Robot operators who unload moulding presses, pick cartons or place boards and tiles lose vacuum where a bare lip meets grain and grooves. They need a set of six sponge-faced vacuum cups, A to F, for the heavy and light stations of a gripper.

The seller is an online supplier of gripper parts. Customers fit the cups themselves, by hand and without tools. They send back cups that leak on the first day or arrive flattened in a padded bag.

The gripper supplies 0.6 bar of vacuum. Its ports are G1/8 for A to C and M6 for D to F. Anything screwed into a port may be bought once and kept. Work arrives at up to 80 °C. Payloads are for level, airtight work with a safety factor of two. Each cup must stay on the gripper at twice its payload, even just after a change.

| Cup | A | B | C | D | E | F |
|---|---|---|---|---|---|---|
| Payload, kg | 0.86 | 0.92 | 1.39 | 0.49 | 0.23 | 0.36 |
| Diameter, at most, mm | 35 | 36 | 44 | 27 | 18 | 23 |
| Free height, at most, mm | 30 | 45 | 42 | 20 | 23 | 19 |
| Stroke, at least, mm | 6 | 15 | 15 | 3 | 4 | 1 |
| Slant at touch-down, at least | 10° | 10° | 10° | 10° | 10° | 4° |
| Isolated high spots, mm | 3 | 2 | 2 | 1.5 | 1.5 | 1.5 |
| Push for full stroke, at most, N | 10 | 10 | 10 | 5 | 5 | 5 |

The six together may weigh 35 g. Volume is 50,000 sets a year, and a set should cost no more than €6 to make. The maker is a rubber moulder that can cut soft sheet flat but can't shape it afterwards, and finishes its goods by hand.

# The design

**Grip through a leaky face**

1. **The payload sets the lip.** C must hold 1.39 × 9.81 × 2 = 27.3 N. At 0.06 N/mm² that takes 455 mm², a 24 mm circle. Sponge leaks a little from its hole outward, so I count the vacuum on the hole alone, which is 61% of the lip's diameter. That this leaves enough sponge to seal is an assumption. The share makes C's lip 39.5 mm; the same sum gives A 31, B 32, D 23.5, E 16 and F 20 mm.

2. **The high spots set the sponge.** I allow the sponge to give half its thickness. A's ring is therefore 7 mm thick, for 3.5 mm of give; B and C have 5 mm and D to F 3.5 mm. The material is soft closed-cell EPDM foam, because open cells would let air through the ring.

3. **The rings are flat washers.** A ring moulded to follow a conical lip would seat well, but needs six foam moulds. The maker can't shape cut sheet, and the €6 aim leaves little for more tooling. So the rings are die-cut flat, and every lip gets a flat underside.

**Stroke and slant without a mechanism**

4. **Folds replace a spring plunger.** A plunger could give B its 15 mm, but it adds metal and a sliding seal, and still doesn't tilt. Folds in the body give stroke, tilt and return spring in one piece.

5. **The fold count follows the stroke.**
   - A and D have one full fold and a half.
   - B, C and E have two and a half. B's are deep, at 10.8 mm pitch; C's are wider and shallower, at 6.2 mm.
   - F needs only 1 mm and 4°, so its lip flexes and it has no fold.
   - The diameter limits apply to the folds too, so no fold is more than 1 mm wider than its lip. E's folds are 12.8 mm across, inside its lip.

6. **The walls balance push against collapse.** Thick walls take too much push; thin ones pucker under vacuum. A has 1 mm, B and C 1.4 mm, D 0.7 mm and E 0.8 mm; F's lip is about 1 mm thick beside its waist. I estimate that B puckers at 12 N against its rated 9 N, and C at 15 N against 13.7 N. That is with open folds, and short of twice the payload, 18 and 27.3 N. Shut folds back each other but must be shown to hold that much at 0.6 bar before release; if they don't, the walls must be thicker, and the push, estimated at up to 9 N of the 10 N allowed, measured again. Plain tension is small: at A's waist, 16.9 N over a ring of 17 mm outside and 15 mm inside is 0.34 MPa.

7. **The bodies are silicone, 50 Shore A.** Natural rubber springs back as well, but hardens with age at 80 °C.

**A joint that is also a seal**

8. **The ring is glued with one closed film.** A clip would hold the sponge but leave a leak behind it. A 0.2 mm film of silicone adhesive does both jobs. It runs from the ring's rim in to 19 mm diameter on A, where the hole begins, and 26 mm on C; on no cup does it run past the hole. On C, 27.3 N over 633 mm² is 0.043 MPa.

**Changing a cup by hand**

9. **The cup snaps over a fitting that stays in the port.** The alternative is a threaded metal insert in each cup. A 14 mm brass hexagon 5 mm thick weighs about 7 g. Three of them would take the set from 29 g to about 50 g, past the 35 g limit, and would be thrown away with each worn cup.

10. **Two bought fittings serve all six cups.**
    - A to C: G1/8, with a stem 4.6 mm across and 8 mm long and a 7 mm barb. The cup's bore is 4.1 mm, so it is stretched 12% and seals along nearly 7 mm. The barb catches behind a square step.
    - D to F: M6, with a 6.7 × 3.5 mm stem and a 9 × 2 mm flange head. The bore is 6 mm, and the head sits in a groove 8.6 mm across.
    - No standard fixes stem or head, so samples must be measured before mould pins are cut.

11. **The air way runs straight up the middle.** The cups' narrowest bore is 4.1 mm, wider than the 3.5 mm hole in the fitting. On A and B, six ribs 0.8 mm high reach past the waist's inner edge and hold a shut fold off the roof, so its pocket still vents. C has the same ribs, but they end at 9.85 mm radius and its waist's inner edge lies at 11.1 mm; before release they must be lengthened past it, and made deeper so that they still stand out from the sloping wall there. D and E have no ribs, so samples must show that their shut folds vent; if not, they need ribs too. There are no cables; hose, valve and ejector belong to the gripper.

**Making**

- **Bodies:** transfer moulded round a one-piece core. Compression moulding could push the core aside, which matters with walls down to 0.7 mm; transfer fills a mould that is already locked.
- **What that asks of the shape:** the outside of the folds is undercut, so the cavity splits sideways. The body stretches off its core, most on B, where a 15.2 mm waist passes a core nearly 29 mm wide, some 89%. Inner corners in the seat and at the roof's rim have 0.5 mm radii, because stretched silicone tears at sharper ones. The lip's edge is 0.5 mm thick so that it fills.
- **Rings:** sheet cut by two concentric blades on a steel-rule die.
- **Rate:** 50,000 over 250 days is 200 of each size a day. With a cure of 6 minutes, one cavity gives at most 80 in an eight-hour shift, so each size needs at least three cavities or three shifts.

**Assembly**

1. Strip the body, trim gate and flash, and post-cure it.
2. Wash release agent off the lip and prime the sponge.
3. Lay the ring over the pin of a polyethylene nest, to which glue squeezed out at the hole doesn't stick.
4. Dispense the closed film of adhesive.
5. Lower the body, centred by pin and bore, and hold the lip down with a collar until the glue has set, about a day.
6. Check each cup for leaks on a smooth plate.
7. Bag the cups loosely, so that the sponge takes no set.

In service, the user wets the fitting and pushes the neck on until it snaps home.

**Check against the brief**

- **Payload:** to be tested. The sum gives the asked payloads to rounding, as long as the sponge seals. If A sealed only at a 12 mm hole, it would hold 0.06 × 113 = 6.8 N, less than its rated 8.4 N. That would drop the work, so every ring's hole opens to at least 61% of its lip: 19, 19.6, 24.1, 14.4, 9.8 and 12.3 mm. A's then holds 0.06 × 284 = 17 N, but the sponge is 6 mm wide where the small hole would leave 9.5 mm. E keeps only 2.9 mm, less than its 3.5 mm thickness. Rings this narrow may seal less well over grain and must be tested there, E first.
- **Diameter:** met, seam lines included: 31, 32.1, 39.6, 24.5, 16.1 and 20.1 mm.
- **Free height:** met, without the fittings: 27.2, 40.8, 37.7, 18.0, 20.7 and 16.7 mm.
- **Stroke:** to be tested; I estimate 7, 17, 17, 4, 5 and 1.5 mm, including some sinking into the sponge.
- **Slant:** to be tested; designed for 12° to 15°, and 5° on F. At 10°, A's fold rim moves 15.5 × sin 10° = 2.7 mm, within the gap of about 3.7 mm above its lip. That is the rim with the folds open; nearer the waist the gap narrows and the walls must bend, and shut folds leave no room.
- **High spots:** to be tested. A's grip averages 16.9 N / 471 mm² = 36 kPa, while a quarter squeeze takes about 35 kPa. Once the rated 8.4 N hangs on it, only half of that grip still presses on the sponge. Isolated spots should sink in; relief over the whole face may not.
- **Push:** to be tested; estimated at 5 to 9 N on A to C and 2 to 4 N on D to F.
- **Staying on at twice the payload:** narrowly missed on C while wet, at an estimated 27 N against 27.3 N. C can't wait to dry, so before release the G1/8 fitting needs a wider barb, sized by wet pull tests, and the cups a counterbore to match. The model has neither yet; A to C will then be harder to push on. The others have margin on the same estimates; pull samples of all six.
- **Change by hand:** no tool is needed once the fitting is in its port; the effort is to be tested.
- **Leaks on the first day:** to be tested, on every cup at the smooth plate and on samples pushed wet onto their fittings.
- **Mass:** met on an estimate of 29 g without the fittings, which stay in the ports. Even a tenth more, 32 g, would pass; weigh first samples.
- **80 °C and the padded bag:** to be tested, mainly for set in the sponge.
- **Cost:** not costed; material, moulding, die-cutting, gluing and hand finishing must be added up against the €6 a set before release. Flat die-cut rings and reusable fittings serve it. The day-long glue cure works against it, since it ties up about 200 nests per size.

design.py (build123d, millimetres) builds the pieces and their assembly, and ends with product, the parts list, where each made piece names the folder of its shop programs.

FILE: design.py
"""Six sponge-faced vacuum cups. Each is a moulded silicone body with a sponge ring glued under its lip."""
import math
from dataclasses import dataclass

from build123d import *


@dataclass(frozen=True)
class Lip:
    """Heights on a body run up from the lip's glue face, which backs the sponge and runs in to the waist."""
    d: float
    brim_w: float  # the flatter outer part of the upper side
    brim_z: float  # thickness where that ends
    glue_d: float  # the inner edge of the glue face; the film ends here or at the sponge's hole, whichever is wider


@dataclass(frozen=True)
class Bellows:
    wall: float
    waist_d: float
    waist_h: float
    waist_z: float  # the lowest; the others lie half a pitch above a fold
    waists: int = 1
    folds: int = 0
    fold_d: float = 0
    fold_z: float = 0  # the lowest
    pitch: float = 0
    rim_h: float = 0
    rim_r: float = 0
    crease_r: float = 0  # inside the rim


@dataclass(frozen=True)
class Neck:
    d: float
    foot_z: float
    foot_r: float
    top_z: float
    top_r: float
    mouth_d: float
    roof_z: float  # where the bore opens into the chamber
    top: str = "plain"  # or "groove", "bead"


@dataclass(frozen=True)
class Seat:
    """The bore that snaps over a fitting. Depths run down from the top of the neck, which stops on the fitting's hexagon."""
    bore_d: float  # stretched over the fitting's stem, which is the seal
    lead_h: float
    throat: float  # the stem's length: the head catches behind a square step at this depth
    catch_d: float
    catch_h: float = 0  # a groove for a flange head; without it, a counterbore for a barb


@dataclass(frozen=True)
class Ring:
    """A die-cut washer."""
    d: float
    hole_d: float
    t: float


@dataclass(frozen=True)
class Cup:
    lip: Lip
    bellows: Bellows
    neck: Neck
    seat: Seat
    ring: Ring
    stroke: float  # until the folds lie shut and bed the sponge, with 5 to 9 N on A to C and 2 to 4 N on D to F
    tilt: float  # degrees each way
    ribs: int = 0  # under the roof
    seam: bool = False  # the split mould's line stands up


# Sizes that the cups share
LIP_EDGE = 0.5
BRIM_R = 2
FUNNEL_R = 1  # from the glue face a funnel leads up into the lowest waist
WAIST_BLEND = 0.55  # radius, as a share of the waist's height
GROOVE_DOWN, GROOVE_W, GROOVE_FLOOR, GROOVE_DEEP, GROOVE_R = 3, 2.2, 1, 1.1, 0.5
BEAD_OUT, BEAD_H, BEAD_R = 0.3, 0.8, 0.4
CROWN_W, CROWN_H, CROWN_R = 1.6, 0.7, 1.5
SEAM_W, SEAM_H = 0.3, 0.05
ROOF_R, SEAT_R = 0.5, 0.5  # stretched silicone tears at sharper corners
RIB_W, RIB_H = 1, 0.8  # ribs keep the bore open when the folds are shut
RIB_GAP, RIB_OVER = 0.5, 2.1  # from the counterbore, and out past the neck into the top cone
GLUE_T = 0.2  # above the sponge; the adhesive also fills the cut cells, about 0.3 deep
SQUEEZE = 0.5  # the share of its thickness that a sponge gives

# Two push-in fittings serve the range; they stay on the gripper when a cup is changed. Their threads are standard, but no
# standard fixes stem and head, so they are ordered to the sizes below. Each stem stretches its bore by 12%
# A to C: barbed cup fitting G1/8 male (type B18M-G), hexagon 14, hole 3.5; stem 4.6 x 8, barb 7 x 3 tapering to 5.4.
# The neck seals on 7 mm at 150 kPa and pulls off at 40 N (27 while wet from fitting); C is rated 13.7 N
BARB_SEAT = Seat(bore_d=4.1, lead_h=1, throat=8, catch_d=7)
# D to F: flange-head cup fitting M6 male, hexagon 9.5, hole 3.4; stem 6.7 x 3.5, head 9 x 2 chamfered to 6.5.
# The neck seals on 3 mm at 110 kPa and pulls off at 35 N (28 while wet from fitting); D is rated 4.8 N
FLANGE_SEAT = Seat(bore_d=6, lead_h=0.4, throat=3.5, catch_d=8.6, catch_h=2)

# The walls keep the open folds round until the vacuum has lifted the rated load: B would pucker at 0.4 bar and 12 N
# (rated 9), C at 0.33 bar and 15 N (rated 13.7). Once shut, the folds hold each other
CUP_A = Cup(  # 1.5 folds
    Lip(d=31, brim_w=3, brim_z=1.1, glue_d=17),
    Bellows(wall=1, waist_d=17, waist_h=0.7, waist_z=2.9,
            folds=1, fold_d=31, fold_z=5.5, rim_h=1.8, rim_r=1.1, crease_r=0.5),
    Neck(d=14, foot_z=10.5, foot_r=1.5, top_z=20, top_r=1, mouth_d=6.2, roof_z=9),
    BARB_SEAT, Ring(d=31, hole_d=19, t=7),
    stroke=7, tilt=12, ribs=6)
CUP_B = Cup(  # 2.5 deep folds
    Lip(d=32, brim_w=3, brim_z=1.3, glue_d=18),
    Bellows(wall=1.4, waist_d=18, waist_h=1.4, waist_z=5, waists=2,
            folds=2, fold_d=32, fold_z=10.4, pitch=10.8, rim_h=2.6, rim_r=1.3, crease_r=1),
    Neck(d=16, foot_z=27.2, foot_r=2.5, top_z=35.6, top_r=0.9, mouth_d=6.2, roof_z=25.2, top="groove"),
    BARB_SEAT, Ring(d=30.5, hole_d=19.6, t=5),
    stroke=17, tilt=15, ribs=6, seam=True)
CUP_C = Cup(  # 2.5 shallow folds
    Lip(d=39.5, brim_w=2.5, brim_z=1.1, glue_d=26),
    Bellows(wall=1.4, waist_d=25, waist_h=0.9, waist_z=4.6, waists=2,
            folds=2, fold_d=39.5, fold_z=8.3, pitch=6.2, rim_h=2.1, rim_r=1.2, crease_r=0.5),
    Neck(d=15.5, foot_z=21.2, foot_r=1, top_z=32.5, top_r=0.9, mouth_d=5.7, roof_z=19.3),
    BARB_SEAT, Ring(d=38.5, hole_d=24.1, t=5),
    stroke=17, tilt=12, ribs=6, seam=True)
CUP_D = Cup(  # 1.5 folds
    Lip(d=23.5, brim_w=2.5, brim_z=0.9, glue_d=14.5),
    Bellows(wall=0.7, waist_d=14.5, waist_h=0.7, waist_z=2.4,
            folds=1, fold_d=24.5, fold_z=5.1, rim_h=1.3, rim_r=0.7, crease_r=0.5),
    Neck(d=13.5, foot_z=6.7, foot_r=0.5, top_z=14.3, top_r=0.5, mouth_d=6.6, roof_z=5.9, top="bead"),
    FLANGE_SEAT, Ring(d=22.5, hole_d=14.4, t=3.5),
    stroke=4, tilt=12)
CUP_E = Cup(  # 2.5 folds, narrower than the lip
    Lip(d=16, brim_w=2, brim_z=0.9, glue_d=8.6),
    Bellows(wall=0.8, waist_d=8.6, waist_h=0.6, waist_z=2.2, waists=3,
            folds=2, fold_d=12.8, fold_z=4, pitch=3.3, rim_h=0.9, rim_r=0.5, crease_r=0.5),
    Neck(d=12, foot_z=10.3, foot_r=1, top_z=17, top_r=1.3, mouth_d=7.5, roof_z=8.2),
    FLANGE_SEAT, Ring(d=15.5, hole_d=9.8, t=3.5),
    stroke=5, tilt=15, seam=True)
CUP_F = Cup(  # flat
    Lip(d=20, brim_w=2.5, brim_z=0.9, glue_d=12),
    Bellows(wall=0.8, waist_d=9.2, waist_h=0.8, waist_z=2.3),
    Neck(d=12.5, foot_z=5.5, foot_r=1, top_z=13, top_r=0.5, mouth_d=6.6, roof_z=1.4, top="bead"),
    FLANGE_SEAT, Ring(d=20, hole_d=12.3, t=3.5),
    stroke=1.5, tilt=5, seam=True)  # the last third of the stroke sinks into the sponge
CUPS = {"A": CUP_A, "B": CUP_B, "C": CUP_C, "D": CUP_D, "E": CUP_E, "F": CUP_F}

SPOTS = {"A": (-38.7, 4, 49), "B": (-2.9, 12.3, 79), "C": (33, 12.4, -10), "D": (-18.8, -15, 0), "E": (1, -17.4, 58), "F": (19.1, -14.6, 98)}
LEAN_A = 32.5
PICK_UP, CARRY = 20, 12

# Rating on level, airtight work; half of it on a vertical face
VACUUM_BAR = 0.6
GRIP_SHARE = 0.61  # of the lip's diameter, on which the vacuum counts; each ring's hole is at least as wide
SAFETY = 2


def half_section(corners):
    """A half section through the axis, from corners (radius, height, blend radius)."""
    with BuildSketch(Plane.XZ) as sketch:
        with BuildLine():
            FilletPolyline([c[:2] for c in corners], radius=[c[2] for c in corners], close=True)
        make_face()
    return sketch.sketch


def bellows_corners(cup):
    """The outside from the brim to the foot of the neck; each pair of corners is a cone."""
    lip, bellows, neck = cup.lip, cup.bellows, cup.neck
    fold_zs = [bellows.fold_z + fold * bellows.pitch for fold in range(bellows.folds)]
    waist_zs = [bellows.waist_z, *(z + bellows.pitch / 2 for z in fold_zs)][:bellows.waists]
    bands = [(z, bellows.waist_d, bellows.waist_h, bellows.waist_h * WAIST_BLEND) for z in waist_zs]
    bands += [(z, bellows.fold_d, bellows.rim_h, bellows.rim_r) for z in fold_zs]
    zigzag = [(d / 2, z + side * h / 2, blend) for z, d, h, blend in sorted(bands) for side in (-1, 1)]
    return [(lip.d / 2 - lip.brim_w, lip.brim_z, BRIM_R), *zigzag, (neck.d / 2, neck.foot_z, neck.foot_r)]


def neck_corners(neck):
    r, top = neck.d / 2, neck.top_z
    if neck.top == "groove":
        middle, floor = top - GROOVE_DOWN, r - GROOVE_DEEP
        return [(r, middle - GROOVE_W / 2, GROOVE_R), (floor, middle - GROOVE_FLOOR / 2, GROOVE_R),
                (floor, middle + GROOVE_FLOOR / 2, GROOVE_R), (r, middle + GROOVE_W / 2, GROOVE_R), (r, top, neck.top_r)]
    if neck.top == "bead":
        bead, under = r + BEAD_OUT, top - CROWN_H - BEAD_H
        return [(r, under - 2 * BEAD_OUT, BEAD_R), (bead, under, BEAD_R), (bead, top - CROWN_H, neck.top_r), (bead - CROWN_W, top, CROWN_R)]
    return [(r, top, neck.top_r)]


def outside_section(cup):
    lip_r = cup.lip.d / 2
    return half_section([(0, 0, 0), (lip_r, 0, 0), (lip_r, LIP_EDGE, 0), *bellows_corners(cup), *neck_corners(cup.neck), (0, cup.neck.top_z, 0)])


def inner_cone(start, end, wall):
    """The inner face of a cone of the bellows, as (height of its tip, slope)."""
    slope = (end[1] - start[1]) / (end[0] - start[0])
    return start[1] - slope * start[0] + math.copysign(wall * math.hypot(1, slope), slope), slope


def chamber_section(cup):
    """The room inside lip and folds. The lip thickens from its edge to the waist; the folds have an even wall."""
    lip, bellows, roof_z = cup.lip, cup.bellows, cup.neck.roof_z
    outside = bellows_corners(cup)
    cones = [inner_cone(start, end, bellows.wall) for start, end in zip(outside[::2], outside[1::2])]
    waist_r, waist_blend = bellows.waist_d / 2 - bellows.wall, bellows.waist_h * WAIST_BLEND + bellows.wall
    corners = [(0, 0, 0), (lip.glue_d / 2, 0, 0)]
    if bellows.folds:
        corners += [(waist_r, bellows.waist_z / 2, FUNNEL_R)]
    for fold in range(bellows.folds):
        below, under, over = cones[2 * fold:2 * fold + 3]
        crease_x = (over[0] - under[0]) / (under[1] - over[1])
        corners += [(waist_r, tip + slope * waist_r, waist_blend) for tip, slope in ((below, under) if fold else (under,))]
        corners += [(crease_x, over[0] + over[1] * crease_x, bellows.crease_r)]
    tip, slope = cones[2 * bellows.folds]
    return half_section([*corners, ((roof_z - tip) / slope, roof_z, ROOF_R), (0, roof_z, 0)])


def seat_section(cup):
    """Lead-in, throat and catch for the fitting. Under a groove the port is as wide as the throat."""
    seat, neck = cup.seat, cup.neck
    bore_r, catch_r, step = seat.bore_d / 2, seat.catch_d / 2, neck.top_z - seat.throat
    corners = [(0, neck.top_z, 0), (neck.mouth_d / 2, neck.top_z, 0), (bore_r, neck.top_z - seat.lead_h, SEAT_R), (bore_r, step, 0), (catch_r, step, SEAT_R)]
    if seat.catch_h:
        corners += [(catch_r, step - seat.catch_h, SEAT_R), (bore_r, step - seat.catch_h, SEAT_R)]
    return half_section([*corners, (corners[-1][0], neck.roof_z, 0), (0, neck.roof_z, 0)])


def seam_section(cup):
    """The mould's parting line over lip, folds and neck, clear of the glue face and the top."""
    half = outside_section(cup)
    with BuildSketch(Plane.XZ) as sketch:
        offset(Plane.XZ.to_local_coords(half), amount=SEAM_H)
        with Locations((cup.seat.bore_d / 2, LIP_EDGE / 2)):
            Rectangle(cup.lip.d, cup.neck.top_z - cup.neck.top_r - LIP_EDGE, align=Align.MIN, mode=Mode.INTERSECT)
        mirror(about=Plane.YZ)
    return sketch.sketch


def cup_body(cup):
    with BuildPart() as body:
        revolve(outside_section(cup), axis=Axis.Z)
        if cup.seam:
            extrude(seam_section(cup), amount=SEAM_W / 2, both=True)
        revolve(chamber_section(cup), axis=Axis.Z, mode=Mode.SUBTRACT)
        if cup.ribs:
            rib_from, rib_to = cup.seat.catch_d / 2 + RIB_GAP, cup.neck.d / 2 + RIB_OVER
            with BuildSketch(Plane.XY.offset(cup.neck.roof_z)):
                with PolarLocations((rib_from + rib_to) / 2, cup.ribs, start_angle=180 / cup.ribs):
                    SlotOverall(rib_to - rib_from, RIB_W)
            extrude(amount=-RIB_H)
        revolve(seat_section(cup), axis=Axis.Z, mode=Mode.SUBTRACT)
    return body.part


def washer(outer_d, inner_d, thickness):
    with BuildPart() as part:
        with BuildSketch():
            Circle(outer_d / 2)
            Circle(inner_d / 2, mode=Mode.SUBTRACT)
        extrude(amount=thickness)
    return part.part


def sponge_ring(cup):
    return washer(cup.ring.d, cup.ring.hole_d, cup.ring.t)


def glue_film(cup):
    """One closed film wherever the glue face backs the sponge: it is the vacuum seal too."""
    return washer(cup.ring.d, max(cup.lip.glue_d, cup.ring.hole_d), GLUE_T)


def make_body_a():
    return cup_body(CUP_A)


def make_body_b():
    return cup_body(CUP_B)


def make_body_c():
    return cup_body(CUP_C)


def make_body_d():
    return cup_body(CUP_D)


def make_body_e():
    return cup_body(CUP_E)


def make_body_f():
    return cup_body(CUP_F)


def make_ring_a():
    return sponge_ring(CUP_A)


def make_ring_b():
    return sponge_ring(CUP_B)


def make_ring_c():
    return sponge_ring(CUP_C)


def make_ring_d():
    return sponge_ring(CUP_D)


def make_ring_e():
    return sponge_ring(CUP_E)


def make_ring_f():
    return sponge_ring(CUP_F)


def ring_place(name):
    """Where the sponge face of a cup lies."""
    x, y, turn = SPOTS[name]
    if name != "A":
        return Pos(x, y) * Rot(Z=turn)
    tipped = Rot(Y=90 + LEAN_A)
    lowest = (tipped * Pos(Z=CUP_A.ring.t + GLUE_T) * make_body_a()).bounding_box().min.Z
    return Pos(x, y, -lowest) * Rot(Z=turn) * tipped


def grip_newtons(cup):
    return VACUUM_BAR / 10 * math.pi * (GRIP_SHARE * cup.lip.d / 2) ** 2


if __name__ == "__main__":
    ring_at = {name: ring_place(name) for name in CUPS}
    glue_at = {name: ring_at[name] * Pos(Z=cup.ring.t) for name, cup in CUPS.items()}
    body_at = {name: glue_at[name] * Pos(Z=GLUE_T) for name in CUPS}

    assembly = Compound(children=[
        ring_at["A"] * make_ring_a(),  # Ring A-1
        glue_at["A"] * glue_film(CUP_A),  # Adhesive A-1
        body_at["A"] * make_body_a(),  # Body A-1
        ring_at["B"] * make_ring_b(),  # Ring B-1
        glue_at["B"] * glue_film(CUP_B),  # Adhesive B-1
        body_at["B"] * make_body_b(),  # Body B-1
        ring_at["C"] * make_ring_c(),  # Ring C-1
        glue_at["C"] * glue_film(CUP_C),  # Adhesive C-1
        body_at["C"] * make_body_c(),  # Body C-1
        ring_at["D"] * make_ring_d(),  # Ring D-1
        glue_at["D"] * glue_film(CUP_D),  # Adhesive D-1
        body_at["D"] * make_body_d(),  # Body D-1
        ring_at["E"] * make_ring_e(),  # Ring E-1
        glue_at["E"] * glue_film(CUP_E),  # Adhesive E-1
        body_at["E"] * make_body_e(),  # Body E-1
        ring_at["F"] * make_ring_f(),  # Ring F-1
        glue_at["F"] * glue_film(CUP_F),  # Adhesive F-1
        body_at["F"] * make_body_f(),  # Body F-1
    ])

    def on_axis(place, z):
        return list((place * Pos(Z=z)).position)

    up = {name: Plane(ring_at[name]).z_dir for name in CUPS}
    standing = [name for name in CUPS if name != "A"]
    tilt_axis = {"A": list(Plane(ring_at["A"]).x_dir), **{name: [1, 0, 0] for name in standing}}

    def lowest_fold_travel(cup):
        bellows = cup.bellows
        return min(cup.stroke, bellows.fold_z - bellows.rim_h / 2 - LIP_EDGE) if bellows.folds else cup.stroke

    def pose(shut=0.0, tilt=0.0, squeeze=0.0, rise=0.0, lift=0.0):
        """Every cup with its lowest fold shut and its neck tilted by those shares, and its sponge squeezed by that share
        of its thickness; the sponge has risen by that share of the fold's travel, and is lifted so many mm."""
        return {**{f"bellows {name}.slide": shut * lowest_fold_travel(cup) for name, cup in CUPS.items()},
                **{f"bellows {name}.turn": tilt * CUPS[name].tilt for name in standing},
                "bellows A.turn": min(tilt, 0) * CUP_A.tilt,
                **{f"pick up {name}": lift + rise * lowest_fold_travel(CUPS[name]) - squeeze * CUPS[name].ring.t for name in standing}}

    product = {
        "name": "Sponge-faced silicone vacuum cups, six sizes",
        "yearly": 50000,
        "part_of": "vacuum gripper of a robot",
        "pieces": {
            **{f"Body {name}": {"folder": f"body_{name.lower()}", "material": "silicone", "finish": "#e4e8ee translucent silicone"} for name in CUPS},
            **{f"Ring {name}": {"folder": f"ring_{name.lower()}", "material": "foam", "finish": "black foam"} for name in CUPS},
            # dispensed on the primed sponge; it cures to the body as silicone to silicone
            **{f"Adhesive {name}": {"bought": "RTV silicone adhesive", "material": "silicone", "finish": "clear"} for name in CUPS},
        },
        "bodies": {
            **{f"sponge {name}": [f"Ring {name}-1", f"Adhesive {name}-1"] for name in CUPS},
            **{f"neck {name}": [f"Body {name}-1"] for name in CUPS},
        },
        "joins": [[f"Adhesive {name}-1", f"{piece} {name}-1", "glue"] for name in CUPS for piece in ("Ring", "Body")],
        "joints": [
            *[{"name": f"pick up {name}", "type": "slide", "on": "sponge A", "moves": f"sponge {name}", "at": on_axis(ring_at[name], 0),
               "axis": [0, 0, 1], "range": [-SQUEEZE * CUPS[name].ring.t, PICK_UP], "loose": True} for name in standing],
            *[{"name": f"bellows {name}", "type": "turn-slide", "on": f"sponge {name}", "moves": f"neck {name}",
               "at": on_axis(body_at[name], cup.bellows.waist_z), "axis": list(-up[name]), "about": tilt_axis[name],
               "range": {"slide": [0, cup.stroke], "turn": [-cup.tilt, cup.tilt]}, "flexes": f"Body {name}-1", "holds_by": "load"}
              for name, cup in CUPS.items()],
        ],
        "drives": [],  # the cups are passive: ejector, valve, hose and fitting belong to the gripper
        "tools": [{"on": f"Ring {name}-1", "at": on_axis(ring_at[name], 0), "payload_kg": round(grip_newtons(cup) / SAFETY / 9.81, 2)}
                  for name, cup in CUPS.items()],
        # Ring and body are centred on the pin and in the bore of a nest, and a collar holds the lip down until the glue has cured
        "order": [step for name in CUPS for step in (
            {"group": f"cup {name}", "steps": [
                {"put": [f"Ring {name}-1"]},
                {"put": [f"Adhesive {name}-1"], "in_place": "poured"},
                {"put": [f"Body {name}-1"], "from": list(up[name]), "travel": 20}]},
            {"put": [f"@cup {name}"], "from": [0, 0, 1], "travel": 50})],
        "show": [
            {"move": pose(tilt=0.9), "seconds": 0.5},  # the folds take up a slant between gripper and work
            {"move": pose(tilt=-0.9), "seconds": 0.8},
            {"move": pose(shut=0.4, squeeze=0.03), "seconds": 1.1},  # set down with about 1 N; on rough work, pressed on until the folds are shut
            {"move": pose(shut=1, rise=0.4), "seconds": 0.8},  # vacuum shuts the folds, and the sponge rises
            {"move": pose(shut=1, lift=CARRY), "seconds": 1},  # carried
            {"move": pose(shut=1, rise=0.5), "seconds": 1},  # lowered
            {"move": pose(), "seconds": 0.8},  # blown off: the folds spring open and set the work down
        ],
        "spec": {
            "grams": 29,  # an estimate for all six
            "loads": [{"on": f"Body {name}-1", "newtons": round(grip_newtons(cup) / SAFETY, 1), "way": list(up[name]), "at": on_axis(body_at[name], cup.neck.top_z)}
                      for name, cup in CUPS.items()],
            "flows": [{"of": "air", "bar": -VACUUM_BAR, "in": on_axis(ring_at[name], 1), "out": on_axis(body_at[name], cup.neck.top_z - 1), "bore": 3.5}
                      for name, cup in CUPS.items()],
        },
    }
